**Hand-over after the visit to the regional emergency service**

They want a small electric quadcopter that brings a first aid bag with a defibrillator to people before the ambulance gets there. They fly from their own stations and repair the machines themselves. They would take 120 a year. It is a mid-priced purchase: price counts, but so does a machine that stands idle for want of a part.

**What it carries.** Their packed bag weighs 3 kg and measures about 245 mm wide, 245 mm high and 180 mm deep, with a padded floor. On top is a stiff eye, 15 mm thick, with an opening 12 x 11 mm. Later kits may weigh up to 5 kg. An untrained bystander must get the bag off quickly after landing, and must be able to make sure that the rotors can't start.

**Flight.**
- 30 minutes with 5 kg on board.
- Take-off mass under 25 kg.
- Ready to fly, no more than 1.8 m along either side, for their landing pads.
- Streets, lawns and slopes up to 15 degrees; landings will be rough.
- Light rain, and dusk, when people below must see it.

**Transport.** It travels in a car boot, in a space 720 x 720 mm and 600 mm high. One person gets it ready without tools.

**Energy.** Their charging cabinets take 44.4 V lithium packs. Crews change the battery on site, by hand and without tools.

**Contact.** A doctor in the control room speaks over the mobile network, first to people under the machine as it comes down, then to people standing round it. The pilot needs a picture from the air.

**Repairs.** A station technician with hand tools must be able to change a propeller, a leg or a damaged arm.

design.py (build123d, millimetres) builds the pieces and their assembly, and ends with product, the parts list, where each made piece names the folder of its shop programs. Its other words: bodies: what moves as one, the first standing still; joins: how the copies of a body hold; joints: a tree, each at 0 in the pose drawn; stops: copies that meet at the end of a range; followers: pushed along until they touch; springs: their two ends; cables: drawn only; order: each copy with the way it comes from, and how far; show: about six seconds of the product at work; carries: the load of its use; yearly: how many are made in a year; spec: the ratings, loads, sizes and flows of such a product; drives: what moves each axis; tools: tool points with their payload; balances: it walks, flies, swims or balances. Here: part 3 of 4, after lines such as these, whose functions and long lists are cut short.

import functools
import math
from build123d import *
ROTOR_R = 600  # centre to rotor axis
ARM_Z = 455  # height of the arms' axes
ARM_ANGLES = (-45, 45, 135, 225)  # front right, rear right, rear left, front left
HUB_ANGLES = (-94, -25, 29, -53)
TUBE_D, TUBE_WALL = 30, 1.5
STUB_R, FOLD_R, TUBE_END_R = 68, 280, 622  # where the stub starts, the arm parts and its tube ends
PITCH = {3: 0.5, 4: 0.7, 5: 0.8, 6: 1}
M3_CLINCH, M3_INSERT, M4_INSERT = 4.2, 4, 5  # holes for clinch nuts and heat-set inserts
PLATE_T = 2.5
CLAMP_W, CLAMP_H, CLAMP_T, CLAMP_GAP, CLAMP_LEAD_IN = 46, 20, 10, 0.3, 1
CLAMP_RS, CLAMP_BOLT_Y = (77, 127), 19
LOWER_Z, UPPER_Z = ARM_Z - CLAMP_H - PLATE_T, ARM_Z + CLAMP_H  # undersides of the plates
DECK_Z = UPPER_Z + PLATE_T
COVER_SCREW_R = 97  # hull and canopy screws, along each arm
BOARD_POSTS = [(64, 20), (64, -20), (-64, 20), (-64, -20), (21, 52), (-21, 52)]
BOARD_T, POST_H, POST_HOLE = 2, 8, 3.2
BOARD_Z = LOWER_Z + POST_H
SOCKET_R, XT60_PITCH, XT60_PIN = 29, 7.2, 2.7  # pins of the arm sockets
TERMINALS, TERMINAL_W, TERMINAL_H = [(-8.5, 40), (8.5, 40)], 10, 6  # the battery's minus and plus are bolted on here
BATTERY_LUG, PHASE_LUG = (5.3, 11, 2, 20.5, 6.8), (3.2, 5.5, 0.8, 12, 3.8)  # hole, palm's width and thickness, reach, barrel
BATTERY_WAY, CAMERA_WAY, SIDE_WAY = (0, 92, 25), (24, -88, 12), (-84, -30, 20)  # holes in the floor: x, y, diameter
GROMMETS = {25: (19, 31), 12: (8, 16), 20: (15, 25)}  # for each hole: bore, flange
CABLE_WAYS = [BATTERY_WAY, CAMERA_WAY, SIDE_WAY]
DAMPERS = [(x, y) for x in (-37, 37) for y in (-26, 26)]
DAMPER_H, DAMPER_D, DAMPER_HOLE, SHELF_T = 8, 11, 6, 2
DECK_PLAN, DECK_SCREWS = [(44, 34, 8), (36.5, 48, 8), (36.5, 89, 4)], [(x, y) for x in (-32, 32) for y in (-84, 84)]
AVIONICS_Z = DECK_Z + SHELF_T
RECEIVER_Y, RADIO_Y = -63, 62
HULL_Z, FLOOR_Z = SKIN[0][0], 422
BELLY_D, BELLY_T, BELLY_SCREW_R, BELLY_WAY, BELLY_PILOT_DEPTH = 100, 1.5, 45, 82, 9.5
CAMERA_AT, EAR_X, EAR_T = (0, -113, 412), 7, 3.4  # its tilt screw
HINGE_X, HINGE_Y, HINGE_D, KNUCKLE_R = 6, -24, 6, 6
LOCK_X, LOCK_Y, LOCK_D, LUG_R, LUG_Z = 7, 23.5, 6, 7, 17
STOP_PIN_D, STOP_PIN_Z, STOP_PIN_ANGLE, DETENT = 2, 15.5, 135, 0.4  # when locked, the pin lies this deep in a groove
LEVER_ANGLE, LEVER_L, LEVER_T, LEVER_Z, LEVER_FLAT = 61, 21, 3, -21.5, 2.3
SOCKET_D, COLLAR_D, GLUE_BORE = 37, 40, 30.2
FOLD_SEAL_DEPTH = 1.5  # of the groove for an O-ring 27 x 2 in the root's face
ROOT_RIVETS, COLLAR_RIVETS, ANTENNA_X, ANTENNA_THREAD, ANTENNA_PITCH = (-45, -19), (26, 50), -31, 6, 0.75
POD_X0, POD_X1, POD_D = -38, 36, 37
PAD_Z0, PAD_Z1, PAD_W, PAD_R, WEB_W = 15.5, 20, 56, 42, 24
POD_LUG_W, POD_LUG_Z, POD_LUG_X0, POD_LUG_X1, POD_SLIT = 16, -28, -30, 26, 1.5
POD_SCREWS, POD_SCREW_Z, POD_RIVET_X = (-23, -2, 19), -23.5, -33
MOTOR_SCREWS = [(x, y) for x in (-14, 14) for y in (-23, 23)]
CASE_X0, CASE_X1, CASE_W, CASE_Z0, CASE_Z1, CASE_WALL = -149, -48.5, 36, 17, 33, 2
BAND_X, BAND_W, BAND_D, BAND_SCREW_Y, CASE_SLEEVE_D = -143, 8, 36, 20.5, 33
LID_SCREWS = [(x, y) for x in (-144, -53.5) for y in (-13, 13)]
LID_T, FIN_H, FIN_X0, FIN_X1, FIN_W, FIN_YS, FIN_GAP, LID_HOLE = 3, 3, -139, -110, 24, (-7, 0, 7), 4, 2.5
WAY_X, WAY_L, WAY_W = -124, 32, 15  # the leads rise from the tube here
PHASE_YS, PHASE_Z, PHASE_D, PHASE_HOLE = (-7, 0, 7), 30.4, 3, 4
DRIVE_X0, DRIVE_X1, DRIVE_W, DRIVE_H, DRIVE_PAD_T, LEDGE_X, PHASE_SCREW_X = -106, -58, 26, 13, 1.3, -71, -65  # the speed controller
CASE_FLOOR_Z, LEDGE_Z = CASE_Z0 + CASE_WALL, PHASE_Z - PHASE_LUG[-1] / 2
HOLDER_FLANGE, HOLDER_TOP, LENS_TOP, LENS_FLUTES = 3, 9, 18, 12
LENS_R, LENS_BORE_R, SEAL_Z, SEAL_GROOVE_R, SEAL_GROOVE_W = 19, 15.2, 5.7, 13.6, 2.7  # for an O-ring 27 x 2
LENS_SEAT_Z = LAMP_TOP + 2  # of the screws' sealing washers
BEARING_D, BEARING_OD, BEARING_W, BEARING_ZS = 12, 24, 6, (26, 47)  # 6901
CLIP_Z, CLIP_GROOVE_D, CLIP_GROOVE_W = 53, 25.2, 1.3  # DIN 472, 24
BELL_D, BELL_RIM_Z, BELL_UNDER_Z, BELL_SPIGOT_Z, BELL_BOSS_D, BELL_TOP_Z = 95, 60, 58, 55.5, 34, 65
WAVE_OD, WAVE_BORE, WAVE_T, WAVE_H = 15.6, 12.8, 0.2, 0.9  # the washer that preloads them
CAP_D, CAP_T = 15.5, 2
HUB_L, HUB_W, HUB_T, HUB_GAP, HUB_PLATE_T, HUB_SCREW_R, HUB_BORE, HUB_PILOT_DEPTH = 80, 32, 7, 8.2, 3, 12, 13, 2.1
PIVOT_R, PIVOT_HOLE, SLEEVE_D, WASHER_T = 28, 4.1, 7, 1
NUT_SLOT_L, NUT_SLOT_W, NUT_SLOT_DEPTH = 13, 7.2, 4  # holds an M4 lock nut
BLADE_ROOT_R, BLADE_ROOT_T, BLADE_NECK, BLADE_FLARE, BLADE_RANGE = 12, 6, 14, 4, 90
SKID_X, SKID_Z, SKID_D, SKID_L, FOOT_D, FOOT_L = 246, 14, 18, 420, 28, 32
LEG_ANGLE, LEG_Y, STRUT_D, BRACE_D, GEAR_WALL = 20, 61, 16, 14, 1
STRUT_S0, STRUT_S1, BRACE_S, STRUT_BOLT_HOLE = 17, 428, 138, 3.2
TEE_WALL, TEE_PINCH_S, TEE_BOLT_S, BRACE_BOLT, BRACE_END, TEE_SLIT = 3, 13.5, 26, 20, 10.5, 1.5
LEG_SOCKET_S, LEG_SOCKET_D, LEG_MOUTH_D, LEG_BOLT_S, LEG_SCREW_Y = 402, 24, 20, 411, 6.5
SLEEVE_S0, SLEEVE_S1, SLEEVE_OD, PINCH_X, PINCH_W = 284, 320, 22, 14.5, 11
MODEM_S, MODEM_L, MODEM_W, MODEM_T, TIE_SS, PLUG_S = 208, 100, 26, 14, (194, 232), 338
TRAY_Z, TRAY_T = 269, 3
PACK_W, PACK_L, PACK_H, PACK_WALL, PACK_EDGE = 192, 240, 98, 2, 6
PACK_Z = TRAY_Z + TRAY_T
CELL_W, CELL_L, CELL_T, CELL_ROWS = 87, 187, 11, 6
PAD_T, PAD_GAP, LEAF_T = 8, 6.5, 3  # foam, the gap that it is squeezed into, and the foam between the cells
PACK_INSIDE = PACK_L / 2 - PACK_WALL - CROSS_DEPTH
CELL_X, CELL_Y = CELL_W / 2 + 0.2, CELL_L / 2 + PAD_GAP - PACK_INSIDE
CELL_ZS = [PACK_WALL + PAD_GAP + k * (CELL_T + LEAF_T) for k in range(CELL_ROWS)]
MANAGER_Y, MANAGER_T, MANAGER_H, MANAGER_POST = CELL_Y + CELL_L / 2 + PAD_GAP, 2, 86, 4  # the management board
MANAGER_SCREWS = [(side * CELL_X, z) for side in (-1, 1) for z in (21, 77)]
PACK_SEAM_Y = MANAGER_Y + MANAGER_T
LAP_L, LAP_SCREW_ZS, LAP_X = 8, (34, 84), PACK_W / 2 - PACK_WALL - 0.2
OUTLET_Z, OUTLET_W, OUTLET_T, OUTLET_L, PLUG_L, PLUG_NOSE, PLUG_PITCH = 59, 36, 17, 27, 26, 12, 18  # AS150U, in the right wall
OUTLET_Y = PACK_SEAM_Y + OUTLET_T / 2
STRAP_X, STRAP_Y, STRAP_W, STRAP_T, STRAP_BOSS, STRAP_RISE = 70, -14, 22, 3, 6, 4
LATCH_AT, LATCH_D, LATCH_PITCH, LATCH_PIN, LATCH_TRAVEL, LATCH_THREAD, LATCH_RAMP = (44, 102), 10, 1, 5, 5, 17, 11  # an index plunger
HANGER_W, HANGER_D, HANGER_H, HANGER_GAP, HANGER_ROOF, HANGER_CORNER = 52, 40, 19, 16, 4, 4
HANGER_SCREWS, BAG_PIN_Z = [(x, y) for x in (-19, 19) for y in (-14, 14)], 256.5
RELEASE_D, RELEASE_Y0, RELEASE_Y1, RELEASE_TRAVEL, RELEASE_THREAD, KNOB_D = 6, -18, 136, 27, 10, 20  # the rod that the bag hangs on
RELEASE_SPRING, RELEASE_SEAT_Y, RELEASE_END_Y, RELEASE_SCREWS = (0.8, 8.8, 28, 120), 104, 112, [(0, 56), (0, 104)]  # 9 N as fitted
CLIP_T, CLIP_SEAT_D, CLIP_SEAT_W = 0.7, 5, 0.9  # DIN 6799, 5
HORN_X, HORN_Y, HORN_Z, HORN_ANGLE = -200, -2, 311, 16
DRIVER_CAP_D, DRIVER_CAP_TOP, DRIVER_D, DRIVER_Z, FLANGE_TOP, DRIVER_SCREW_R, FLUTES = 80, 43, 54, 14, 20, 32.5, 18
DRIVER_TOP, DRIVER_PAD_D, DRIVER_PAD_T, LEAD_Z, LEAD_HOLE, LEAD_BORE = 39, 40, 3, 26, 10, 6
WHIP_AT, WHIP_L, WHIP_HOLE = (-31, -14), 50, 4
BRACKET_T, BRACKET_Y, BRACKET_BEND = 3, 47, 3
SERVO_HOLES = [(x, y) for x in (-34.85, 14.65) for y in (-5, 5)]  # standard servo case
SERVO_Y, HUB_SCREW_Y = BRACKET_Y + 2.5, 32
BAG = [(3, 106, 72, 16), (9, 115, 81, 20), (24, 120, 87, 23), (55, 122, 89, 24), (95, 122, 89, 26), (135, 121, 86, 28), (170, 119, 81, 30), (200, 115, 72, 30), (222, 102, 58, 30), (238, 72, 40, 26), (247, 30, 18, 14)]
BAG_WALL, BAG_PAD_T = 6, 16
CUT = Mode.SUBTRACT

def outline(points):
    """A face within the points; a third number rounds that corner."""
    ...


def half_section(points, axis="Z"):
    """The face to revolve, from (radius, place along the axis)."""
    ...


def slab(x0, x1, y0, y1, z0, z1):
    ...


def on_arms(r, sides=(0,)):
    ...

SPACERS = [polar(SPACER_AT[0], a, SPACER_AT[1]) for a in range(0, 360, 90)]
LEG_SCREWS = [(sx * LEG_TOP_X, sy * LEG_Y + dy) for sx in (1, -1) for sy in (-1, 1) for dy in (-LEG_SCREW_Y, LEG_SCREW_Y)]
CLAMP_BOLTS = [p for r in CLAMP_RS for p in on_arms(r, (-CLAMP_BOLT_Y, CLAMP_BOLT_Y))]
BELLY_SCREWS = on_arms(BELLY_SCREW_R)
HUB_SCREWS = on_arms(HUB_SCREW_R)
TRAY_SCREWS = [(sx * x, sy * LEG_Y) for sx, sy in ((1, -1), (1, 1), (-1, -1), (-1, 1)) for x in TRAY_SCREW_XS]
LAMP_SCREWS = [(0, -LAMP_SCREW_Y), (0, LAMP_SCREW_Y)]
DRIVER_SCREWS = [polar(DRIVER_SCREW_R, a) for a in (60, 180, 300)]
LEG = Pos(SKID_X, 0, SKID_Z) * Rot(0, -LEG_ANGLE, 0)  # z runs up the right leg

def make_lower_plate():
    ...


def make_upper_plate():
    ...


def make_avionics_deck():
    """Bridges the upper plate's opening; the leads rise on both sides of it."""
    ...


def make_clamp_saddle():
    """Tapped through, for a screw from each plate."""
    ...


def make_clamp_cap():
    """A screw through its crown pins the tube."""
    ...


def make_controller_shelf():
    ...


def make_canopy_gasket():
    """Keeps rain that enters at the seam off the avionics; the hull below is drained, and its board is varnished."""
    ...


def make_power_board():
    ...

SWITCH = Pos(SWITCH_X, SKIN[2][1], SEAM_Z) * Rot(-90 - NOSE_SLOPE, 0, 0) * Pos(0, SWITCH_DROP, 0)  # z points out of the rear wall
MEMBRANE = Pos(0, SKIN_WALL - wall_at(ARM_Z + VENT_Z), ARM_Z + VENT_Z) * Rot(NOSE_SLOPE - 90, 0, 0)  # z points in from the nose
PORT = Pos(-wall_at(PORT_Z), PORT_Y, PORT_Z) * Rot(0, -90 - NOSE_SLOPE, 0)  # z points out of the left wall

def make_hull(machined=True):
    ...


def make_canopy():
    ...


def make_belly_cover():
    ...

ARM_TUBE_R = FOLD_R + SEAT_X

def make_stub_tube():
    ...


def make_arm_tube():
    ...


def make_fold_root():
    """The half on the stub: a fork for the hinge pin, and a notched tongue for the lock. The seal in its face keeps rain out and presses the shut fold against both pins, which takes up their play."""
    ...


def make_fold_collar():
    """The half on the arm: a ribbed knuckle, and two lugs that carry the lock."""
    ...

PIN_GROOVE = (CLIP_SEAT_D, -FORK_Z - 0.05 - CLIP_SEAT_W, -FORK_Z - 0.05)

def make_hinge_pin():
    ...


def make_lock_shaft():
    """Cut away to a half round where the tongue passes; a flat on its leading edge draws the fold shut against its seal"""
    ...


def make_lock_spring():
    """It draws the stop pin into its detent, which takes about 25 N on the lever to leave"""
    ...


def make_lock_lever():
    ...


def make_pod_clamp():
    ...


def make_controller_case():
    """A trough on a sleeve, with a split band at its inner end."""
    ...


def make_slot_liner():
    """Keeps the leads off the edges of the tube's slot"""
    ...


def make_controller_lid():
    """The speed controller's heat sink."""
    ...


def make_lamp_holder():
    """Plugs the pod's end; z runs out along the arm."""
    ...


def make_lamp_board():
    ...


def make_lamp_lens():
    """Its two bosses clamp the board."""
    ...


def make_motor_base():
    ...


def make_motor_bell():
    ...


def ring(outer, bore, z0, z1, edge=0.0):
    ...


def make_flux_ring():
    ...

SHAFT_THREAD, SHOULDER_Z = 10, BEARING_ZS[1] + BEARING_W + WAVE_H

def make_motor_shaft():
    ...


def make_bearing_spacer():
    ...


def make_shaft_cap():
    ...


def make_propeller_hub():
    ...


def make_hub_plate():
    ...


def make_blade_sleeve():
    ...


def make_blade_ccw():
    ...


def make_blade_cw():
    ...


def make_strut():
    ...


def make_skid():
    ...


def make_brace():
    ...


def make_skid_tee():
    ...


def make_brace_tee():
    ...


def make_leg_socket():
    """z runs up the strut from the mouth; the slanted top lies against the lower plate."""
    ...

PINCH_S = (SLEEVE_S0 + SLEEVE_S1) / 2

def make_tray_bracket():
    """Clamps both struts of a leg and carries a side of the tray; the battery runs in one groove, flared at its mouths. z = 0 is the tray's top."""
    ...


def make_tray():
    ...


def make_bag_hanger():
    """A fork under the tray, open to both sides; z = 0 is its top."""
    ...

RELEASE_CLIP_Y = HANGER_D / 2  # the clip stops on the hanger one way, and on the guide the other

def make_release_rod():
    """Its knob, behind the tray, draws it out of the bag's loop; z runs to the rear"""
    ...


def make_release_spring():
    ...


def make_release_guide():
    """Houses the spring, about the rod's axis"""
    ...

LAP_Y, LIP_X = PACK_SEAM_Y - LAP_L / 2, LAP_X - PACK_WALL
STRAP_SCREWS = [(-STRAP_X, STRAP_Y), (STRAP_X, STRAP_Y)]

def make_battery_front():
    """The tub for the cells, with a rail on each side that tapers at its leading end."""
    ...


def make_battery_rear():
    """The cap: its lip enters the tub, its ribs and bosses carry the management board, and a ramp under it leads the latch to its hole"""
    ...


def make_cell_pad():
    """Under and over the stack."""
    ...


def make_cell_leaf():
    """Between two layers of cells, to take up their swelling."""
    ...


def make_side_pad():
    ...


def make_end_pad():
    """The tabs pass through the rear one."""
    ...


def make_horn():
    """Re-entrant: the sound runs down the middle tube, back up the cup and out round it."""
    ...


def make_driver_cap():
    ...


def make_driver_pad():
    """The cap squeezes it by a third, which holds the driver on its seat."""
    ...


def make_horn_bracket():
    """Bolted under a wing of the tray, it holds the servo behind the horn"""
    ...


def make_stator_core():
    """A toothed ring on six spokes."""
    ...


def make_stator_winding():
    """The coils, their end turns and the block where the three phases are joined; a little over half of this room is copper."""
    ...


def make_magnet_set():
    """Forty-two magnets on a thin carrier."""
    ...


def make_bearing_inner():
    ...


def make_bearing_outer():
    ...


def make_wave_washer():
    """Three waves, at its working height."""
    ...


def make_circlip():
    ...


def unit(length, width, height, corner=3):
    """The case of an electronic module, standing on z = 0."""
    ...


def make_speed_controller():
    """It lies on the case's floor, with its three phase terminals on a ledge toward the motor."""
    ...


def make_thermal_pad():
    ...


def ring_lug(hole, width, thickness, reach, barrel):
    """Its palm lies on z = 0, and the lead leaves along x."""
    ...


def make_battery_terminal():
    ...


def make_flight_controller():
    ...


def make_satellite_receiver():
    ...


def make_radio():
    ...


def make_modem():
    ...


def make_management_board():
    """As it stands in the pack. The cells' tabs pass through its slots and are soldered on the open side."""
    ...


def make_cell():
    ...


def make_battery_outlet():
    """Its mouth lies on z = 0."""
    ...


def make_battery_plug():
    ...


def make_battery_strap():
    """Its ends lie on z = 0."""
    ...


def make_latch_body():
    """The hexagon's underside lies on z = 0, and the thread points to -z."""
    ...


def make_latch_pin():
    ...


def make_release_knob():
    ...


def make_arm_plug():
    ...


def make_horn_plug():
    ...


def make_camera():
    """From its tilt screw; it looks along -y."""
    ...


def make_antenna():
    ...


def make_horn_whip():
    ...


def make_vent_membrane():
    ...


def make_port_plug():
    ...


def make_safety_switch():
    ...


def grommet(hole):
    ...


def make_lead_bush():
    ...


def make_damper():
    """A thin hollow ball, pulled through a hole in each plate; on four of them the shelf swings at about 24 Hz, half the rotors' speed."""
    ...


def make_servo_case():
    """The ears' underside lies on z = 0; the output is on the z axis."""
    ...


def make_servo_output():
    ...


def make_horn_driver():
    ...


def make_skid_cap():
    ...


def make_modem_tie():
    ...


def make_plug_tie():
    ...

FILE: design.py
# The bag, from the pin that it hangs on
@functools.cache
def bag_body(grow=0.0):
    sections = []
    for z, half_w, half_d, corner in BAG:
        rise = grow * (z - 135) / 112
        sections.append(Pos(0, 0, z + rise - BAG_PIN_Z) * outline([(sx * (half_w + grow), sy * (half_d + grow), corner + grow) for sx, sy in ((1, 1), (-1, 1), (-1, -1), (1, -1))]).outer_wire())
    return Solid.make_loft(sections)


def bag_panel(face, under, over):
    """What is sewn on the front within that outline (x, height)."""
    with BuildPart() as panel:
        extrude(Plane.XZ.offset(35) * Pos(0, -BAG_PIN_Z) * face, 70, dir=(0, -1, 0))
        add(bag_body(over), mode=Mode.INTERSECT)
        add(bag_body(under), mode=CUT)
    return panel.part


def make_bag():
    with BuildPart() as bag:
        add(bag_body())
        add(bag_body(-BAG_WALL), mode=CUT)
    return bag.part


def make_bag_pad():
    """Keeps the kit clear of the ground where the soft floor touches it"""
    return unit(196, 128, BAG_PAD_T, 14)


def make_bag_flap():
    return bag_panel(outline([(-97, 124, 16), (97, 124, 16), (97, 196, 12), (58, 226, 12), (-58, 226, 12), (-97, 196, 12)]), 0.02, 3)


def make_bag_patch():
    """The field of loop tape that takes a badge."""
    return bag_panel(outline([(-40, 136), (40, 136), (40, 211), (-40, 211)]), 3.02, 4.2)


def make_bag_zip():
    course = lambda out, corner: [(-97 - out, 200), (-97 - out, 124 - out, corner), (97 + out, 124 - out, corner), (97 + out, 200)]
    return bag_panel(outline(course(8, 24) + course(3, 19)[::-1]), 0.02, 2)


def make_bag_pocket():
    return bag_panel(outline([(-112, 51), (112, 51), (112, 112), (-112, 112)]), 0.02, 1)


def make_bag_tape():
    with BuildPart() as tape:
        add(slab(-130, 130, -100, 100, 28 - BAG_PIN_Z, 50 - BAG_PIN_Z))
        add(bag_body(1), mode=Mode.INTERSECT)
        add(bag_body(0.02), mode=CUT)
    return tape.part


def make_bag_ring():
    with BuildPart() as ring_:
        with BuildSketch(Plane.YZ):
            RectangleRounded(30, 34, 9)
            RectangleRounded(22, 26, 5, mode=CUT)
        extrude(amount=4)
    return ring_.part


def make_bag_loop():
    """A stiff eye, sewn on, that slides into the fork from either side"""
    drop, top = BAG[-1][0] - BAG_PIN_Z, RELEASE_D / 2 + 0.1
    with BuildPart() as loop:
        with BuildSketch(Plane.XZ):
            add(outline([(-7.5, top + 1.5, 6), (-7.5, drop + 1.5), (-14, drop + 1.5), (-14, drop), (14, drop), (14, drop + 1.5), (7.5, drop + 1.5), (7.5, top + 1.5, 6)]))
            add(outline([(-6, top, 4.5), (-6, drop + 1.5, 2), (6, drop + 1.5, 2), (6, top, 4.5)]), mode=CUT)
        extrude(amount=HANGER_GAP / 2 - 0.5, both=True)
    return loop.part


def make_defibrillator():
    with BuildPart() as aed:
        add(unit(196, 84, 160, 18))
        with Locations((0, 0, 142)):
            Box(90, 90, 18, mode=CUT)  # under its handle
    return aed.part


def make_glasses_case():
    return unit(160, 30, 62, 10)


# Standard parts
HEADS = {"ISO4762": {3: (5.5, 3), 4: (7, 4)}, "ISO7380": {3: (5.7, 1.65), 4: (7.6, 2.2), 5: (9.5, 2.75)}, "ISO10642": {3: (6.72, 1.86)}, "TAPPING": {2.2: (4.2, 1.8), 2.9: (5.5, 2.4)}}


@functools.cache
def screw(kind, d, length):
    head, high = HEADS[kind][d]
    r, tip = d / 2, 0.12 * d
    shank = [(0, -length), (0.1 * d, -length), (r, 0.8 * d - length)] if kind == "TAPPING" else [(0, -length), (r - tip, -length), (r, tip - length)]
    crown = {"ISO4762": [(r, 0), (head / 2, 0), (head / 2, high - 0.3), (head / 2 - 0.3, high)], "ISO7380": [(r, 0), (head / 2, 0), (head / 2, 0.15 * high), (0.42 * head, 0.55 * high), (0.25 * head, high)],
             "ISO10642": [(r, -high), (head / 2, 0)], "TAPPING": [(r, 0), (head / 2, 0), (head / 2, 0.55 * high), (0.33 * head, high)]}[kind]
    top = crown[-1][1]
    with BuildPart() as piece:
        revolve(half_section(shank + crown + [(0, top)]), Axis.Z)
        with BuildSketch(Plane.XY.offset(top)):
            if kind == "TAPPING":
                Rectangle(0.5 * head, 0.25 * d)
                Rectangle(0.25 * d, 0.5 * head)
            else:
                RegularPolygon((0.4 if kind == "ISO4762" else 0.31) * d, 6, major_radius=False)
        extrude(amount=-0.55 * high, mode=CUT)
    return piece.part


def hexagon(flats, height, bore):
    with BuildPart() as piece:
        with BuildSketch():
            RegularPolygon(flats / 2, 6, major_radius=False)
            Circle(bore / 2, mode=CUT)
        extrude(amount=height)
    return piece.part


def lock_nut(d, flats, hexagon_h, height):
    with BuildPart() as nut:
        add(hexagon(flats, hexagon_h, d))
        revolve(half_section([(d / 2, hexagon_h), (0.47 * flats, hexagon_h), (0.4 * flats, height), (d / 2, height)]), Axis.Z)
    return nut.part


def clinch_nut(d, shank, body, height):
    with BuildPart() as nut:
        revolve(half_section([(d / 2, -0.9), (shank / 2, -0.9), (shank / 2, 0), (body / 2, 0), (body / 2, height), (d / 2, height)]), Axis.Z)
    return nut.part


def make_rivet():
    """As set, with the broken mandrel in it."""
    grip = (SOCKET_D - TUBE_D) / 2 + TUBE_WALL
    with BuildPart() as rivet:
        revolve(half_section([(1, 1.3), (2.2, 1.05), (3.35, 0.45), (3.35, 0), (1.6, 0), (1.6, -grip), (2.3, -grip - 0.6), (2.3, -grip - 1.6), (1.7, -grip - 3.2), (0, -grip - 3.2), (0, 0.4), (1, 0.4)]), Axis.Z)
    return rivet.part


def make_e_clip():
    with BuildPart() as clip:
        with BuildSketch():
            Circle(5.5)
            Circle(CLIP_SEAT_D / 2, mode=CUT)
            add(outline([(0, -2.05), (3, -2.05), (6, -3.4), (6, 3.4), (3, 2.05), (0, 2.05)]), mode=CUT)
        extrude(amount=CLIP_T)
    return clip.part


def make_o_ring():
    with BuildPart() as seal:
        Torus(14.5, 1)
    return seal.part


# Places
UP, DOWN = (0, 0, 1), (0, 0, -1)
FLIP = Rot(180, 0, 0)
ARMS = [Pos(0, 0, ARM_Z) * Rot(0, 0, angle) for angle in ARM_ANGLES]
FOLDS = [arm * Pos(FOLD_R, 0, 0) for arm in ARMS]
HINGES = [fold * Pos(HINGE_X, HINGE_Y, 0) for fold in FOLDS]
LOCKS = [fold * Pos(LOCK_X, LOCK_Y, 0) for fold in FOLDS]
PODS = [arm * Pos(ROTOR_R, 0, 0) for arm in ARMS]
LAMPS = [pod * Pos(POD_X1, 0, 0) * Rot(0, 90, 0) for pod in PODS]
ROTORS = [pod * Rot(0, 0, hub - arm) for pod, hub, arm in zip(PODS, HUB_ANGLES, ARM_ANGLES)]
GAP_Z = BELL_TOP_Z + HUB_T
PIVOTS = [[rotor * Rot(0, 0, turn) * Pos(PIVOT_R, 0, GAP_Z) for turn in (0, 180)] for rotor in ROTORS]
ALL_PIVOTS = [pivot for pair in PIVOTS for pivot in pair]
SIDES = [Rot(0, 0, turn) for turn in (0, 180)]  # right, left
LEGS = [side * LEG for side in SIDES]
STRUTS = [leg * Pos(0, y, 0) for leg in LEGS for y in (-LEG_Y, LEG_Y)]  # right front, right rear, left rear, left front
BRACE_TEES = [strut * Pos(0, 0, BRACE_S) * Rot(way * 90, 0, 0) for strut, way in zip(STRUTS, (-1, 1, -1, 1))]
BEHIND_STRUT = STRUTS[3] * Rot(0, 0, 180)  # y points to the rear
BESIDE_STRUT = STRUTS[3] * Rot(0, 0, -90)  # y points outward
PACK = Pos(0, 0, PACK_Z)
HORN = Pos(HORN_X, HORN_Y, HORN_Z) * Rot(0, HORN_ANGLE, 0)
SERVO = HORN * Location(Plane((0, SERVO_Y - HORN_Y, 0), x_dir=UP, z_dir=(0, -1, 0)))
BAG_AT = Pos(0, 0, BAG_PIN_Z)
BOARD_TOP = BOARD_Z + BOARD_T
SHELF_Z = AVIONICS_Z + DAMPER_H
OUTLET = PACK * Location(Plane((PACK_W / 2, OUTLET_Y, OUTLET_Z), x_dir=UP, z_dir=(1, 0, 0)))
LATCH = Pos(*LATCH_AT, PACK_Z - 0.3 - LATCH_THREAD) * FLIP  # z runs down to its knob
RELEASE = BAG_AT * Rot(-90, 0, 0)
LUG_SEAT_Z, PHASE_SCREWS = BOARD_TOP + TERMINAL_H, [(PHASE_SCREW_X, y) for y in PHASE_YS]
KIT_Z = BAG[0][0] + BAG_WALL + 1.3
BRACKET_UNDER = [BRACKET_T * (x < 0 < y) for x, y in TRAY_SCREWS]


def facing(place, way):
    """A place whose z points that way: a screw's head lies on that side."""
    return Location(Plane(place, z_dir=way))


def level(places, z, way=UP):
    return [facing((x, y, z), way) for x, y in places]


# eight to an arm: four in the fold's root, two in its collar, two in the pod
RIVETS = [p for fold, pod in zip(FOLDS, PODS) for p in (
    *[fold * facing((x, s * SOCKET_D / 2, 0), (0, s, 0)) for s in (-1, 1) for x in ROOT_RIVETS], *[fold * Pos(x, 0, SOCKET_D / 2) for x in COLLAR_RIVETS],
    *[pod * facing((POD_RIVET_X, s * POD_D / 2, 0), (0, s, 0)) for s in (-1, 1)])]


if __name__ == "__main__":
    saddle, clamp_cap, stub_tube, arm_tube, fold_root, fold_collar = make_clamp_saddle(), make_clamp_cap(), make_stub_tube(), make_arm_tube(), make_fold_root(), make_fold_collar()
    hinge_pin, lock_shaft, lock_lever, pod_clamp, case, lid = make_hinge_pin(), make_lock_shaft(), make_lock_lever(), make_pod_clamp(), make_controller_case(), make_controller_lid()
    holder, lamp_board, lens, o_ring, controller = make_lamp_holder(), make_lamp_board(), make_lamp_lens(), make_o_ring(), make_speed_controller()
    base, core, winding, bell, flux_ring, magnets, shaft = make_motor_base(), make_stator_core(), make_stator_winding(), make_motor_bell(), make_flux_ring(), make_magnet_set(), make_motor_shaft()

    inner, outer, spacer, circlip, shaft_cap, e_clip = make_bearing_inner(), make_bearing_outer(), make_bearing_spacer(), make_circlip(), make_shaft_cap(), make_e_clip()
    hub, hub_plate, sleeve, blade_ccw, blade_cw = make_propeller_hub(), make_hub_plate(), make_blade_sleeve(), make_blade_ccw(), make_blade_cw()
    strut, skid, brace, skid_tee, brace_tee, leg_socket, bracket = make_strut(), make_skid(), make_brace(), make_skid_tee(), make_brace_tee(), make_leg_socket(), make_tray_bracket()
    skid_cap, damper, antenna, arm_plug, modem_tie, bag_ring, slot_liner = make_skid_cap(), make_damper(), make_antenna(), make_arm_plug(), make_modem_tie(), make_bag_ring(), make_slot_liner()
    cell, cell_pad, cell_leaf, side_pad, end_pad = make_cell(), make_cell_pad(), make_cell_leaf(), make_side_pad(), make_end_pad()
    lock_spring, wave_washer, thermal_pad, terminal, battery_lug, phase_lug = make_lock_spring(), make_wave_washer(), make_thermal_pad(), make_battery_terminal(), ring_lug(*BATTERY_LUG), ring_lug(*PHASE_LUG)
    m3_nut, post, frame_spacer, m3_lock_nut, m4_lock_nut = clinch_nut(3, M3_CLINCH, 6.3, 1.5), ring(M3_CLINCH, 3, 0, POST_H), hexagon(5.5, 2 * CLAMP_H, 3), lock_nut(3, 5.5, 2.4, 4), lock_nut(4, 7, 3.2, 5)
    rivet, stop_pin, lead_sleeve, m3_insert, m4_insert = make_rivet(), ring(STOP_PIN_D, 1.2, 0, 10), ring(PHASE_HOLE + 0.3, PHASE_D, -4, 0), ring(M3_INSERT, 3, -4, 0), ring(M4_INSERT, 4, -6, 0)
    m3_washer, m2_washer, blade_washer = ring(7, 3.2, 0, 0.5), ring(5, 2.2, 0, 0.3), ring(20, SLEEVE_D + 0.2, 0, WASHER_T)
    laps = lambda x: [PACK * facing((s * x, LAP_Y, z), (s, 0, 0)) for s in (-1, 1) for z in LAP_SCREW_ZS]
    upright = Rot(0, -90, 0)  # turns a tube's x up along z
    tee_bolts = [s * Pos(0, 0, z) for z in (TEE_BOLT_S, LEG_BOLT_S) for s in STRUTS] + [t * Pos(0, 0, BRACE_BOLT) for t in BRACE_TEES] + [s * Pos(0, 0, TEE_PINCH_S) for s in STRUTS]
    assembly = Compound(children=[
        Pos(0, 0, ARM_Z) * make_hull(),  # Hull-1
        MEMBRANE * make_vent_membrane(),  # Vent membrane-1
        PORT * make_port_plug(),  # Port plug-1
        Pos(0, 0, LOWER_Z) * make_lower_plate(),  # Lower plate-1
        Pos(0, 0, UPPER_Z) * make_upper_plate(),  # Upper plate-1
        *[arm * Pos(r, 0, 0) * FLIP * saddle for r in CLAMP_RS for arm in ARMS],  # Clamp saddle
        *[arm * Pos(r, 0, 0) * clamp_cap for r in CLAMP_RS for arm in ARMS],  # Clamp cap
        *[p * screw("ISO4762", 4, 30) for p in level(CLAMP_BOLTS, DECK_Z)],  # Clamp bolt
        *[p * screw("ISO7380", 4, 10) for p in level(CLAMP_BOLTS, LOWER_Z, DOWN)],  # Saddle screw
        *[p * screw("ISO4762", 3, 10) for p in level(on_arms(CLAMP_RS[1]), DECK_Z)],  # Tube pin
        *[p * m3_nut for p in level(on_arms(COVER_SCREW_R), LOWER_Z + PLATE_T) + level(on_arms(COVER_SCREW_R), UPPER_Z, DOWN)],  # Cover nut
        *[p * screw("ISO4762", 3, 8) for p in level(on_arms(COVER_SCREW_R), LOWER_Z - 3, DOWN) + level(on_arms(COVER_SCREW_R), DECK_Z + 3.5)],  # Cover screw
        *[p * m3_washer for p in level(on_arms(COVER_SCREW_R), DECK_Z + 3)],  # Canopy washer
        *[p * frame_spacer for p in level(SPACERS, LOWER_Z + PLATE_T)],  # Frame spacer
        *[p * screw("ISO7380", 3, 8) for p in level(SPACERS, LOWER_Z, DOWN) + level(SPACERS, DECK_Z)],  # Spacer screw
        *[p * post for p in level(BOARD_POSTS, LOWER_Z)],  # Board post
        Pos(0, 0, BOARD_Z) * make_power_board(),  # Power board-1
        *[p * screw("ISO7380", 3, 6) for p in level(BOARD_POSTS, BOARD_TOP)],  # Board screw
        *[Rot(0, 0, angle) * Pos(SOCKET_R, 0, BOARD_TOP) * arm_plug for angle in ARM_ANGLES],  # Arm plug
        *[Pos(*at, BOARD_TOP) * terminal for at in TERMINALS],  # Battery terminal
        *[Pos(*at, LUG_SEAT_Z) * Rot(0, 0, 90) * battery_lug for at in TERMINALS],  # Battery lug
        *[p * screw("ISO7380", 5, 8) for p in level(TERMINALS, LUG_SEAT_Z + BATTERY_LUG[2])],  # Terminal screw
        SWITCH * make_safety_switch(),  # Safety switch-1
        Pos(0, 0, DECK_Z) * make_avionics_deck(),  # Avionics deck-1
        *[p * m3_nut for p in level(DECK_SCREWS, UPPER_Z, DOWN)],  # Deck nut
        *[p * screw("ISO7380", 3, 6) for p in level(DECK_SCREWS, AVIONICS_Z)],  # Deck screw
        *[p * damper for p in level(DAMPERS, AVIONICS_Z)],  # Damper
        Pos(0, 0, SHELF_Z) * make_controller_shelf(),  # Controller shelf-1
        Pos(0, 0, SHELF_Z + SHELF_T) * make_flight_controller(),  # Flight controller-1
        Pos(0, RECEIVER_Y, AVIONICS_Z) * make_satellite_receiver(),  # Satellite receiver-1
        Pos(0, RADIO_Y, AVIONICS_Z) * make_radio(),  # Radio-1
        Pos(0, 0, DECK_Z) * make_canopy_gasket(),  # Canopy gasket-1
        Pos(0, 0, ARM_Z) * make_canopy(),  # Canopy-1
        Pos(0, 0, HULL_Z - BELLY_T) * make_belly_cover(),  # Belly cover-1
        *[p * screw("TAPPING", 2.9, 9.5) for p in level(BELLY_SCREWS, HULL_Z - BELLY_T, DOWN)],  # Belly screw
        Pos(CAMERA_AT) * make_camera(),  # Camera-1
        *[Pos(CAMERA_AT) * facing((s * (EAR_X + EAR_T / 2), 0, 0), (s, 0, 0)) * screw("ISO4762", 3, 8) for s in (-1, 1)],  # Camera screw
        Pos(*BATTERY_WAY[:2], LOWER_Z) * grommet(BATTERY_WAY[2]),  # Battery grommet-1
        Pos(*CAMERA_WAY[:2], LOWER_Z) * grommet(CAMERA_WAY[2]),  # Camera grommet-1
        Pos(*SIDE_WAY[:2], LOWER_Z) * grommet(SIDE_WAY[2]),  # Side grommet-1
        *[arm * Pos(STUB_R, 0, 0) * stub_tube for arm in ARMS],  # Stub tube
        *[fold * fold_root for fold in FOLDS],  # Fold root
        *[fold * facing((1 - FOLD_SEAL_DEPTH, 0, 0), (1, 0, 0)) * o_ring for fold in FOLDS],  # Fold seal
        *[FOLDS[k] * Pos(ANTENNA_X, 0, -SOCKET_D / 2) * antenna for k in (0, 3)],  # Antenna
        *[hinge * hinge_pin for hinge in HINGES],  # Hinge pin
        *[hinge * Pos(0, 0, PIN_GROOVE[1] + 0.1) * e_clip for hinge in HINGES],  # Hinge clip
        *[fold * fold_collar for fold in FOLDS],  # Fold collar
        *[lock * lock_shaft for lock in LOCKS],  # Lock shaft
        *[lock * Rot(0, 0, STOP_PIN_ANGLE) * facing((-LOCK_D / 2 + 0.3, 0, STOP_PIN_Z), (1, 0, 0)) * stop_pin for lock in LOCKS],  # Stop pin
        *[lock * Pos(0, 0, LEVER_Z + LEVER_T) * lock_spring for lock in LOCKS],  # Lock spring
        *[lock * Pos(0, 0, LEVER_Z) * lock_lever for lock in LOCKS],  # Lock lever
        *[lock * Pos(0, 0, LEVER_Z - 0.5) * m3_washer for lock in LOCKS],  # Lever washer
        *[lock * Pos(0, 0, LEVER_Z - 0.5) * FLIP * screw("ISO7380", 3, 6) for lock in LOCKS],  # Lever screw
        *[arm * Pos(ARM_TUBE_R, 0, 0) * arm_tube for arm in ARMS],  # Arm tube
        *[pod * case for pod in PODS],  # Controller case
        *[pod * Pos(BAND_X, BAND_SCREW_Y, 0) * FLIP * screw("TAPPING", 2.2, 9.5) for pod in PODS],  # Band screw
        *[pod * Pos(WAY_X, 0, 0) * slot_liner for pod in PODS],  # Slot liner
        *[pod * controller for pod in PODS],  # Speed controller
        *[pod * Pos((DRIVE_X0 + LEDGE_X) / 2, 0, CASE_FLOOR_Z + DRIVE_H) * thermal_pad for pod in PODS],  # Thermal pad
        *[pod * Pos(*at, LEDGE_Z) * phase_lug for pod in PODS for at in PHASE_SCREWS],  # Phase lug
        *[pod * p * screw("ISO7380", 3, 6) for pod in PODS for p in level(PHASE_SCREWS, LEDGE_Z + PHASE_LUG[2])],  # Phase screw
        *[pod * Pos(0, 0, CASE_Z1) * lid for pod in PODS],  # Controller lid
        *[pod * p * screw("TAPPING", 2.2, 9.5) for pod in PODS for p in level(LID_SCREWS, CASE_Z1 + LID_T)],  # Lid screw
        *[pod * pod_clamp for pod in PODS],  # Pod clamp
        *[pod * facing((x, -POD_LUG_W / 2, POD_SCREW_Z), (0, -1, 0)) * screw("ISO4762", 3, 16) for pod in PODS for x in POD_SCREWS],  # Pod screw
        *[p * rivet for p in RIVETS],  # Rivet
        *[lamp * holder for lamp in LAMPS],  # Lamp holder
        *[lamp * Pos(0, 0, SEAL_Z) * o_ring for lamp in LAMPS],  # Lamp seal
        *[lamp * Pos(0, 0, HOLDER_TOP) * lamp_board for lamp in LAMPS],  # Lamp board
        *[lamp * lens for lamp in LAMPS],  # Lamp lens
        *[lamp * p * m2_washer for lamp in LAMPS for p in level(LAMP_SCREWS, LENS_SEAT_Z)],  # Lamp washer
        *[lamp * p * screw("TAPPING", 2.2, 9.5) for lamp in LAMPS for p in level(LAMP_SCREWS, LENS_SEAT_Z + 0.3)],  # Lamp screw
        *[pod * base for pod in PODS],  # Motor base
        *[pod * p * screw("ISO4762", 4, 12) for pod in PODS for p in level(MOTOR_SCREWS, PAD_Z0, DOWN)],  # Motor screw
        *[pod * facing((CASE_X1, y, PHASE_Z), (-1, 0, 0)) * lead_sleeve for pod in PODS for y in PHASE_YS],  # Lead sleeve
        *[pod * core for pod in PODS],  # Stator core
        *[pod * winding for pod in PODS],  # Stator winding
        *[pod * Pos(0, 0, z) * outer for pod in PODS for z in BEARING_ZS],  # Bearing outer ring
        *[pod * Pos(0, 0, z) * inner for pod in PODS for z in BEARING_ZS],  # Bearing inner ring
        *[pod * Pos(0, 0, BEARING_ZS[0] + BEARING_W) * spacer for pod in PODS],  # Bearing spacer
        *[pod * Pos(0, 0, CLIP_Z + 0.05) * circlip for pod in PODS],  # Bearing circlip
        *[rotor * Pos(0, 0, SHOULDER_Z - WAVE_H) * wave_washer for rotor in ROTORS],  # Wave washer
        *[rotor * bell for rotor in ROTORS],  # Motor bell
        *[rotor * flux_ring for rotor in ROTORS],  # Flux ring
        *[rotor * magnets for rotor in ROTORS],  # Magnet set
        *[rotor * shaft for rotor in ROTORS],  # Motor shaft
        *[rotor * Pos(0, 0, BEARING_ZS[0] - CAP_T) * shaft_cap for rotor in ROTORS],  # Shaft cap
        *[rotor * Pos(0, 0, BEARING_ZS[0] - CAP_T) * FLIP * screw("ISO7380", 5, 10) for rotor in ROTORS],  # Shaft screw
        *[rotor * Pos(0, 0, BELL_TOP_Z) * hub for rotor in ROTORS],  # Propeller hub
        *[rotor * Pos(0, 0, GAP_Z + HUB_GAP) * hub_plate for rotor in ROTORS],  # Hub plate
        *[rotor * p * screw("ISO7380", 3, 25) for rotor in ROTORS for p in level(HUB_SCREWS, GAP_Z + HUB_GAP + HUB_PLATE_T)],  # Hub screw
        *[pivot * sleeve for pivot in ALL_PIVOTS],  # Blade sleeve
        *[pivot * Pos(0, 0, z) * blade_washer for pivot in ALL_PIVOTS for z in (0, HUB_GAP - WASHER_T)],  # Blade washer
        *[pivot * Pos(0, 0, HUB_GAP + HUB_PLATE_T) * screw("ISO7380", 4, 20) for pivot in ALL_PIVOTS],  # Blade screw
        *[pivot * Pos(0, 0, NUT_SLOT_DEPTH - HUB_T) * FLIP * m4_lock_nut for pivot in ALL_PIVOTS],  # Blade nut
        *[pivot * Pos(0, 0, HUB_GAP / 2) * blade_ccw for k in (0, 2) for pivot in PIVOTS[k]],  # Blade CCW
        *[pivot * Pos(0, 0, HUB_GAP / 2) * blade_cw for k in (1, 3) for pivot in PIVOTS[k]],  # Blade CW
        *[s * Pos(0, 0, LEG_SOCKET_S) * leg_socket for s in STRUTS],  # Leg socket
        *[p * screw("ISO7380", 4, 10) for p in level(LEG_SCREWS, LOWER_Z + PLATE_T)],  # Socket screw
        *[s * Pos(0, 0, STRUT_S0) * upright * strut for s in STRUTS],  # Strut
        *[s * skid_tee for s in STRUTS],  # Skid tee
        *[tee_at * brace_tee for tee_at in BRACE_TEES],  # Brace tee
        *[BRACE_TEES[k] * Pos(0, 0, BRACE_END) * upright * brace for k in (0, 2)],  # Brace
        *[leg * Rot(0, 0, 90) * Pos(-SKID_L / 2, 0, 0) * skid for leg in LEGS],  # Skid
        *[leg * facing((0, s * SKID_L / 2, 0), (0, -s, 0)) * skid_cap for leg in LEGS for s in (-1, 1)],  # Skid cap
        *[p * facing((LEG_MOUTH_D / 2, 0, 0), (1, 0, 0)) * screw("ISO7380", 3, 25) for p in tee_bolts],  # Leg bolt
        *[p * facing((-LEG_MOUTH_D / 2, 0, 0), (-1, 0, 0)) * m3_lock_nut for p in tee_bolts],  # Leg nut
        *[side * PACK * bracket for side in SIDES],  # Tray bracket
        *[s * facing((PINCH_X, -PINCH_W / 2, PINCH_S), (0, -1, 0)) * screw("ISO7380", 3, 16) for s in STRUTS],  # Pinch bolt
        *[s * facing((PINCH_X, PINCH_W / 2, PINCH_S), (0, 1, 0)) * m3_lock_nut for s in STRUTS],  # Pinch nut
        *[p * m4_insert for p in level(TRAY_SCREWS, PACK_Z, DOWN) + level(STRAP_SCREWS, PACK_Z + PACK_H + STRAP_BOSS)],  # Insert
        Pos(0, 0, TRAY_Z) * make_tray(),  # Tray-1
        *[p * screw("ISO7380", 4, 10) for p, under in zip(level(TRAY_SCREWS, TRAY_Z, DOWN), BRACKET_UNDER) if not under],  # Tray screw
        *[p * screw("ISO7380", 4, 12) for p, under in zip(level(TRAY_SCREWS, TRAY_Z - BRACKET_T, DOWN), BRACKET_UNDER) if under],  # Bracket screw
        Pos(0, 0, TRAY_Z) * make_bag_hanger(),  # Bag hanger-1
        *[p * screw("ISO10642", 3, 10) for p in level(HANGER_SCREWS, PACK_Z - 0.04)],  # Hanger screw
        BAG_AT * make_release_guide(),  # Release guide-1
        *[p * m3_insert for p in level(RELEASE_SCREWS, TRAY_Z)],  # Guide insert
        *[p * screw("ISO10642", 3, 8) for p in level(RELEASE_SCREWS, PACK_Z - 0.04)],  # Guide screw
        RELEASE * make_release_rod(),  # Release rod-1
        RELEASE * Pos(0, 0, RELEASE_CLIP_Y) * e_clip,  # Release clip-1
        RELEASE * Pos(0, 0, RELEASE_CLIP_Y + CLIP_T) * make_release_spring(),  # Release spring-1
        RELEASE * Pos(0, 0, RELEASE_Y1 - RELEASE_THREAD) * make_release_knob(),  # Release knob-1
        LATCH * make_latch_body(),  # Latch body-1
        LATCH * make_latch_pin(),  # Latch pin-1
        Pos(*LATCH_AT, TRAY_Z) * FLIP * hexagon(16, 5, LATCH_D),  # Latch nut-1
        PACK * make_battery_front(),  # Battery front-1
        PACK * make_battery_rear(),  # Battery rear-1
        *[p * m3_insert for p in laps(LAP_X)],  # Battery insert
        *[p * screw("ISO7380", 3, 6) for p in laps(PACK_W / 2)],  # Battery screw
        *[PACK * Pos(s * CELL_X, CELL_Y, z) * cell for z in CELL_ZS for s in (-1, 1)],  # Cell
        *[PACK * Pos(0, CELL_Y, z + CELL_T) * cell_leaf for z in CELL_ZS[:-1]],  # Cell leaf
        *[PACK * Pos(0, CELL_Y, z) * cell_pad for z in (PACK_WALL, PACK_H - PACK_WALL - PAD_T)],  # Cell pad
        *[PACK * Location(Plane((s * (PACK_W / 2 - PACK_WALL), CELL_Y, PACK_H / 2), x_dir=(0, 1, 0), z_dir=(-s, 0, 0))) * side_pad for s in (-1, 1)],  # Side pad
        *[PACK * Pos(0, y, PACK_H / 2) * Rot(90, 0, 0) * end_pad for y in (PAD_T - PACK_INSIDE, MANAGER_Y)],  # End pad
        PACK * make_management_board(),  # Management board-1
        *[PACK * facing((x, PACK_SEAM_Y + MANAGER_POST + 3, z), (0, 1, 0)) * screw("ISO7380", 3, 8) for x, z in MANAGER_SCREWS],  # Management screw
        OUTLET * make_battery_outlet(),  # Battery outlet-1
        OUTLET * make_battery_plug(),  # Battery plug-1
        PACK * Pos(0, STRAP_Y, PACK_H + STRAP_BOSS) * make_battery_strap(),  # Battery strap-1
        *[p * screw("ISO7380", 4, 8) for p in level(STRAP_SCREWS, PACK_Z + PACK_H + STRAP_BOSS + STRAP_T)],  # Strap screw
        BEHIND_STRUT * Pos(0, STRUT_D / 2, MODEM_S) * Rot(-90, 0, 0) * make_modem(),  # Modem-1
        *[BEHIND_STRUT * Pos(0, 0, s) * modem_tie for s in TIE_SS],  # Modem tie
        BESIDE_STRUT * Location(Plane((0, STRUT_D / 2, PLUG_S - 13), x_dir=UP, z_dir=(0, 1, 0))) * make_horn_plug(),  # Horn plug-1
        BESIDE_STRUT * Pos(0, 0, PLUG_S + 8) * make_plug_tie(),  # Plug tie-1
        Pos(HORN_X, 0, HORN_Z) * make_horn_bracket(),  # Horn bracket-1
        SERVO * make_servo_case(),  # Servo case-1
        SERVO * make_servo_output(),  # Servo output-1
        *[SERVO * p * m3_washer for p in level(SERVO_HOLES, 0, DOWN)],  # Servo washer
        *[SERVO * p * screw("ISO7380", 3, 6) for p in level(SERVO_HOLES, -0.5, DOWN)],  # Servo screw
        HORN * make_horn(),  # Horn-1
        HORN * facing((-10.5, HUB_SCREW_Y - HORN_Y, 0), (-1, 0, 0)) * screw("ISO7380", 3, 14),  # Horn screw-1
        HORN * make_horn_driver(),  # Horn driver-1
        HORN * Pos(0, 0, DRIVER_TOP) * make_driver_pad(),  # Driver pad-1
        HORN * make_driver_cap(),  # Driver cap-1
        HORN * Pos(*WHIP_AT, DRIVER_CAP_TOP) * make_horn_whip(),  # Horn whip-1
        HORN * facing((DRIVER_CAP_D / 2, 0, LEAD_Z), (1, 0, 0)) * make_lead_bush(),  # Lead bush-1
        *[HORN * p * screw("TAPPING", 2.9, 9.5) for p in level(DRIVER_SCREWS, FLANGE_TOP + 3)],  # Driver screw
        BAG_AT * make_bag(),  # Bag-1
        BAG_AT * make_bag_loop(),  # Bag loop-1
        BAG_AT * make_bag_flap(),  # Bag flap-1
        BAG_AT * make_bag_patch(),  # Bag patch-1
        BAG_AT * make_bag_zip(),  # Bag zip-1
        BAG_AT * make_bag_pocket(),  # Bag pocket-1
        BAG_AT * make_bag_tape(),  # Bag tape-1
        *[side * Pos(BAG[5][1] + 0.9, 0, BAG[5][0]) * bag_ring for side in SIDES],  # Bag ring
        Pos(0, 0, KIT_Z) * make_bag_pad(),  # Bag pad-1
        Pos(0, 14, KIT_Z + BAG_PAD_T) * make_defibrillator(),  # Defibrillator-1
        Pos(0, -45, KIT_Z + BAG_PAD_T) * make_glasses_case(),  # Glasses case-1
    ])


# The product
def many(name, first, last=None):
    return [f"{name}-{n}" for n in range(first, (last or first) + 1)]


def share(name, k, each=1):
    """The copies that belong to arm, strut or side k."""
    return many(name, k * each + 1, (k + 1) * each)


def point(place, at=(0, 0, 0)):
    return [round(v, 3) for v in (place * Pos(at)).position]


def way(place, direction):
    return [round(v, 5) for v in (place * Pos(direction)).position - place.position]


def put(copies, direction=None, travel=30, place=Pos()):
    step = {"put": [copies] if isinstance(copies, str) else copies}
    return step if direction is None else {**step, "from": way(place, direction), "travel": travel}


def group(name, *steps):
    return {"group": name, "steps": list(steps)}


def made(name, material, finish):
    return {name: {"folder": name.lower().replace(" ", "_"), "material": material, "finish": finish}}


def bought(what, material, finish, grams, **more):
    return {"bought": what, "material": material, "finish": finish, "grams": grams, **more}


def thread(male, d, start, end, pitch=None):
    return {"male": male, "d": d, "pitch": pitch or PITCH[d], "from": list(start), "to": list(end)}


ALU, HARD_ALU, NYLON = "aluminium 6061-T6", "aluminium 7075-T6", "PA12"
ANODISED, CARBON, BLACK, SLATE = "#2a2b2e anodised", "#232326 anodised", "#232427 plastic", "#4b4c5a paint"
BAG_NAME = "first aid bag, packed with a defibrillator and smart glasses"
STATOR_NAME = "wound stator 85 x 18, 36 slots, 100 rpm a volt, 44 V, 25 A steady, 37 A peak"
LATCH_NAME = "index plunger M10x1, pin 5, travel 5, no rest position"
SERVO_NAME = "digital servo, standard case, two ball bearings, 10 mm output hub, 5 V, 1.7 N m"
X, Y, BACK_X, BACK_Y = (1, 0, 0), (0, 1, 0), (-1, 0, 0), (0, -1, 0)
FOUR = range(4)
BLADES = [share("Blade CW" if k % 2 else "Blade CCW", k // 2, 2) for k in FOUR]

pieces = {}
for names, material, finish in [
    (["Avionics deck", "Controller shelf", "Stub tube", "Arm tube", "Skid", "Brace"], ALU, CARBON),
    (["Lower plate", "Upper plate", "Strut"], HARD_ALU, CARBON),
    (["Fold root", "Fold collar"], HARD_ALU, ANODISED),
    (["Tray", "Belly cover"], ALU, "#55534f anodised"),
    (["Clamp saddle", "Clamp cap", "Lock lever", "Controller lid", "Motor base", "Motor bell", "Propeller hub", "Hub plate", "Leg socket", "Bag hanger"], ALU, ANODISED),
    (["Pod clamp"], "aluminium 6063-T6", ANODISED),
    (["Horn bracket"], "aluminium 5052-H32", ANODISED),
    (["Bearing spacer"], ALU, "aluminium"),
    (["Shaft cap", "Blade sleeve", "Release rod"], "stainless steel 303", "stainless steel"),
    (["Lock spring", "Release spring"], "stainless steel 304", "stainless steel"),
    (["Motor shaft", "Hinge pin", "Lock shaft"], "stainless steel 420", "stainless steel"),
    (["Flux ring"], "mild steel S235", "#3a3c44 zinc"),
    (["Controller case", "Slot liner", "Lamp holder", "Skid tee", "Brace tee", "Tray bracket", "Release guide", "Horn", "Driver cap"], NYLON, BLACK),
    (["Battery front", "Battery rear"], "PA12 flame-retardant", SLATE),
    (["Canopy"], "ASA", "#e0222c plastic"),
    (["Lamp lens"], "PC", "clear"),
    (["Hull", "Blade CCW", "Blade CW"], "PA6-GF30", BLACK),
    (["Canopy gasket", "Cell pad", "Cell leaf", "Side pad", "End pad", "Driver pad"], "foam", "black foam"),
    (["Power board", "Lamp board"], "FR4", "green plastic"),
]:
    for name in names:
        pieces.update(made(name, material, finish))
pieces["Lamp board"]["finish"] = "red plastic"
for standard, names in {
    "ISO4762 M4x30": ["Clamp bolt"], "ISO4762 M4x12": ["Motor screw"], "ISO4762 M3x8": ["Cover screw", "Camera screw"], "ISO4762 M3x10": ["Tube pin"], "ISO4762 M3x16": ["Pod screw"],
    "ISO7380 M3x6": ["Board screw", "Deck screw", "Lever screw", "Battery screw", "Servo screw", "Phase screw"], "ISO7380 M3x8": ["Spacer screw", "Management screw"], "ISO7380 M3x14": ["Horn screw"],
    "ISO7380 M3x16": ["Pinch bolt"], "ISO7380 M3x25": ["Hub screw", "Leg bolt"], "ISO7380 M4x8": ["Strap screw"], "ISO7380 M4x10": ["Saddle screw", "Socket screw", "Tray screw"], "ISO7380 M4x12": ["Bracket screw"],
    "ISO7380 M4x20": ["Blade screw"], "ISO7380 M5x8": ["Terminal screw"], "ISO7380 M5x10": ["Shaft screw"], "ISO10642 M3x8": ["Guide screw"], "ISO10642 M3x10": ["Hanger screw"],
    "TAPPING 2.2x9.5": ["Band screw", "Lid screw", "Lamp screw"], "TAPPING 2.9x9.5": ["Belly screw", "Driver screw"],
    "ISO10511 M3": ["Leg nut", "Pinch nut"], "ISO10511 M4": ["Blade nut"], "ISO4035 M10x1": ["Latch nut"], "CLINCH M3": ["Cover nut", "Deck nut"], "STANDOFF M3x8": ["Board post"],
    "INSERT M4x6": ["Insert"], "INSERT M3x4": ["Battery insert", "Guide insert"], "NYLON M3": ["Canopy washer"], "NYLON M2": ["Lamp washer"],
    "DIN6799 5": ["Hinge clip", "Release clip"], "ISO7089 M3": ["Lever washer", "Servo washer"], "ORING 27x2": ["Lamp seal", "Fold seal"], "BEARING 6901": ["Bearing outer ring", "Bearing inner ring"], "SWITCH rocker": ["Safety switch"],
}.items():
    pieces.update({name: {"bought": standard} for name in names})
for name in ("Pod screw", "Motor screw", "Hub screw", "Blade screw", "Blade nut", "Lid screw", "Leg bolt", "Leg nut", "Pinch bolt", "Pinch nut", "Camera screw", "Battery screw", "Strap screw"):
    pieces[name]["finish"] = "#2b2c30 zinc"
pieces.update({
    "Rivet": bought("blind rivet ISO 15977 3.2 x 10", "aluminium AlMg3.5", "aluminium", 0.45, set=True),
    "Frame spacer": bought("hexagon standoff M3 x 40, female-female, 5.5 across flats, aluminium", "aluminium", "aluminium", 2.6, threads=[thread(False, 3, (0, 0, 0), (0, 0, 8)), thread(False, 3, (0, 0, 40), (0, 0, 32))]),
    "Stop pin": bought("slotted spring pin ISO 8752 2 x 10, heavy duty, stainless", "stainless spring steel 301", "stainless steel", 0.15, flexible=True),
    "Bearing circlip": bought("bore circlip DIN 472 24 x 1.2, groove 25.2 x 1.3", "spring steel", "blackened spring steel", 1.4),
    "Blade washer": bought("ptfe washer 7.2 x 20 x 1", "PTFE", "white plastic", 0.6),
    "Wave washer": bought("wave spring washer for bearing 625, 15.6 x 12.8 x 0.2, 20 N", "spring steel", "bright steel", 0.098, flexible=True),
    "Latch body": bought(LATCH_NAME, "zinc steel", "zinc steel", 10, threads=[thread(True, LATCH_D, (0, 0, -1), (0, 0, -LATCH_THREAD), LATCH_PITCH)]),
    "Latch pin": bought(LATCH_NAME, "steel pin, blackened, with a pa6 knob", "black", 10),
    "Release knob": bought("ball knob 20 mm, M6, black", "phenolic plastic", "polished black plastic", 5.3, threads=[thread(False, RELEASE_D, (0, 0, 0), (0, 0, RELEASE_THREAD + 1))]),
    "Battery strap": bought("carrying strap, 22 wide, holes 140 apart, 300 N", "TPU", "black rubber", 13),

    "Damper": bought("hollow damping ball 11 x 8 for 6 mm holes, 30 Shore A, 0.5 N/mm", "silicone", "black rubber", 0.4),
    "Vent membrane": bought("self-adhesive vent membrane 62 x 28, water-repellent polyester, passes air", "PET", "black plastic", 0.4, flexible=True),
    "Port plug": bought("blind grommet, hole 6, panel 2", "rubber EPDM", "grey rubber", 0.2),
    "Stator core": bought(STATOR_NAME, "electrical steel", "steel", 312),
    "Stator winding": bought(STATOR_NAME, "copper", "copper", 150),
    "Magnet set": bought("rotor magnet set, 42 poles, NdFeB N45SH, 90.5 x 86 x 18.5", "neodymium magnet", "nickel", 73),
    "Speed controller": bought("brushless speed controller, potted, 6 to 14 cells, 60 A, limit set to 38 A, sensorless, with M3 phase terminals, isolated throttle and telemetry", "potted circuit", "black plastic", 38,
                               threads=[thread(False, 3, (*at, LEDGE_Z), (*at, LEDGE_Z - 7)) for at in PHASE_SCREWS]),
    "Thermal pad": bought("thermal gap pad 30 x 24 x 1.3, 3 W/mK", "silicone", "grey rubber", 2.6),
    "Phase lug": bought("bare ring terminal 2.5 mm2, M3", "copper, tinned", "tin", 0.7),
    "Arm plug": bought("XT60PW board socket with its plug, 30 A steady, 60 A peak", "PA6", "#f0b020 plastic", 9),
    "Battery terminal": bought("solder-in screw terminal M5, 85 A steady", "brass, tinned", "tin", 4.5, threads=[thread(False, 5, (0, 0, TERMINAL_H), (0, 0, 0))]),
    "Battery lug": bought("bare ring terminal 10 mm2, M5", "copper, tinned", "tin", 3.7),
    "Horn plug": bought("XT60 plug and socket", "PA6", "#f09a20 plastic", 8),
    "Battery outlet": bought("AS150U anti-spark board socket with four signal pins, 70 A steady, 150 A peak", "PA6", "black plastic", 22),
    "Battery plug": bought("AS150U anti-spark plug with four signal pins, 70 A steady, 150 A peak", "PA6", "black plastic", 26),
    "Flight controller": bought("flight controller, two inertial sensors and barometer, 5 V 2.5 W", "aluminium", "dark grey paint", 60),
    "Satellite receiver": bought("satellite receiver with compass, 5 V 0.5 W", "ABS", "black plastic", 35),
    "Radio": bought("control and video radio, 2.4 GHz, two antenna ports, 12 V 6 W", "aluminium", "dark grey paint", 60),
    "Modem": bought("mobile voice and data modem with audio output, 5 V 3 W", "ABS", "#8b8b92 plastic", 70),
    "Camera": bought("video camera, sealed, 12 V 1 W", "aluminium", "#4a4b50 paint", 30, threads=[thread(False, 3, (EAR_T / 2 - EAR_X, 0, 0), (EAR_X - EAR_T / 2, 0, 0))]),
    **{f"{name} grommet": bought(f"push-in rubber grommet, split, hole {hole}, panel 2.5, bore {GROMMETS[hole][0]}", "rubber EPDM", "black rubber", grams)
       for name, (_, _, hole), grams in zip(("Battery", "Camera", "Side"), CABLE_WAYS, (2.4, 0.7, 1.6))},
    "Lead bush": bought("silicone cable bush, hole 10, bore 6", "silicone", "black rubber", 0.6),
    "Lead sleeve": bought("silicone cable sleeve, bore 3", "silicone", "black rubber", 0.04),
    "Antenna": bought("whip antenna 2.4 GHz, M6 x 0.75 stud", "TPE", "black plastic", 8, threads=[thread(True, ANTENNA_THREAD, (0, 0, 0), (0, 0, 4.5), ANTENNA_PITCH)]),
    "Horn whip": bought("whip antenna 50 mm, 4 mm stud", "TPE", "black plastic", 1),
    "Cell": bought("high-energy lithium pouch cell 3.7 V 30 Ah, 150 A peak, 11 x 87 x 187, with solder tabs", "lithium polymer", "aluminium", 385),
    "Management board": bought("battery management and protection board, 12 cells, 160 A, with 200 A fuse, balancer, thermistor, current shunt, data line, button and charge gauge", "FR4", "green plastic", 110,
                               threads=[thread(False, 3, (x, PACK_SEAM_Y + MANAGER_POST, z), (x, MANAGER_Y, z)) for x, z in MANAGER_SCREWS]),
    "Skid cap": bought("rubber ferrule for 18 mm tube", "rubber EPDM", "black rubber", 13),
    "Modem tie": bought("cable tie 3.6 x 140, nylon, 180 N", "pa66", "black plastic", 1, flexible=True),
    "Plug tie": bought("cable tie 3.6 x 140, nylon, 180 N", "pa66", "black plastic", 0.7, flexible=True),
    "Servo case": bought(SERVO_NAME, "aluminium", "black plastic", 58),
    "Servo output": bought(SERVO_NAME, "steel", "steel", 8, threads=[thread(False, 3, (0, -5, SERVO_Y - HUB_SCREW_Y), (0, 5, SERVO_Y - HUB_SCREW_Y))]),
    "Horn driver": bought("compression driver with amplifier, audio input and radio receiver, 12 V 15 W", "steel", "black plastic", 190),
    **{name: bought(BAG_NAME, material, finish, grams, prop=True) for name, material, finish, grams in [
        ("Bag", "fabric", "#e01820 fabric", 520), ("Bag loop", "PA6", "black plastic", 2), ("Bag flap", "fabric", "#e01820 fabric", 40), ("Bag pocket", "PVC", "#b5202c plastic", 15),
        ("Bag patch", "fabric", "#e01820 fabric", 3), ("Bag zip", "fabric", "#b01418 fabric", 6), ("Bag pad", "foam", "black foam", 14),
        ("Bag tape", "fabric", "#d4ea3c fabric", 12), ("Bag ring", "acetal", "#c01820 plastic", 3), ("Defibrillator", "ABS", "#e8c020 plastic", 2200), ("Glasses case", "ABS", "black plastic", 200)]},
})

# to fold, the propellers are turned across their arms and their blades laid back along them
stowed = {}
for k in FOUR:
    stowed.update({f"rotor {k + 1}": (ARM_ANGLES[k] + 90 - HUB_ANGLES[k] + 180) % 360 - 180, f"blade {k + 1}a": BLADE_RANGE, f"blade {k + 1}b": -BLADE_RANGE})

bodies, joints, joins, stops, followers, springs, drives = {"frame": []}, [], [], [], [], [], []
stub_order, arm_order, propeller_order = [], [], []
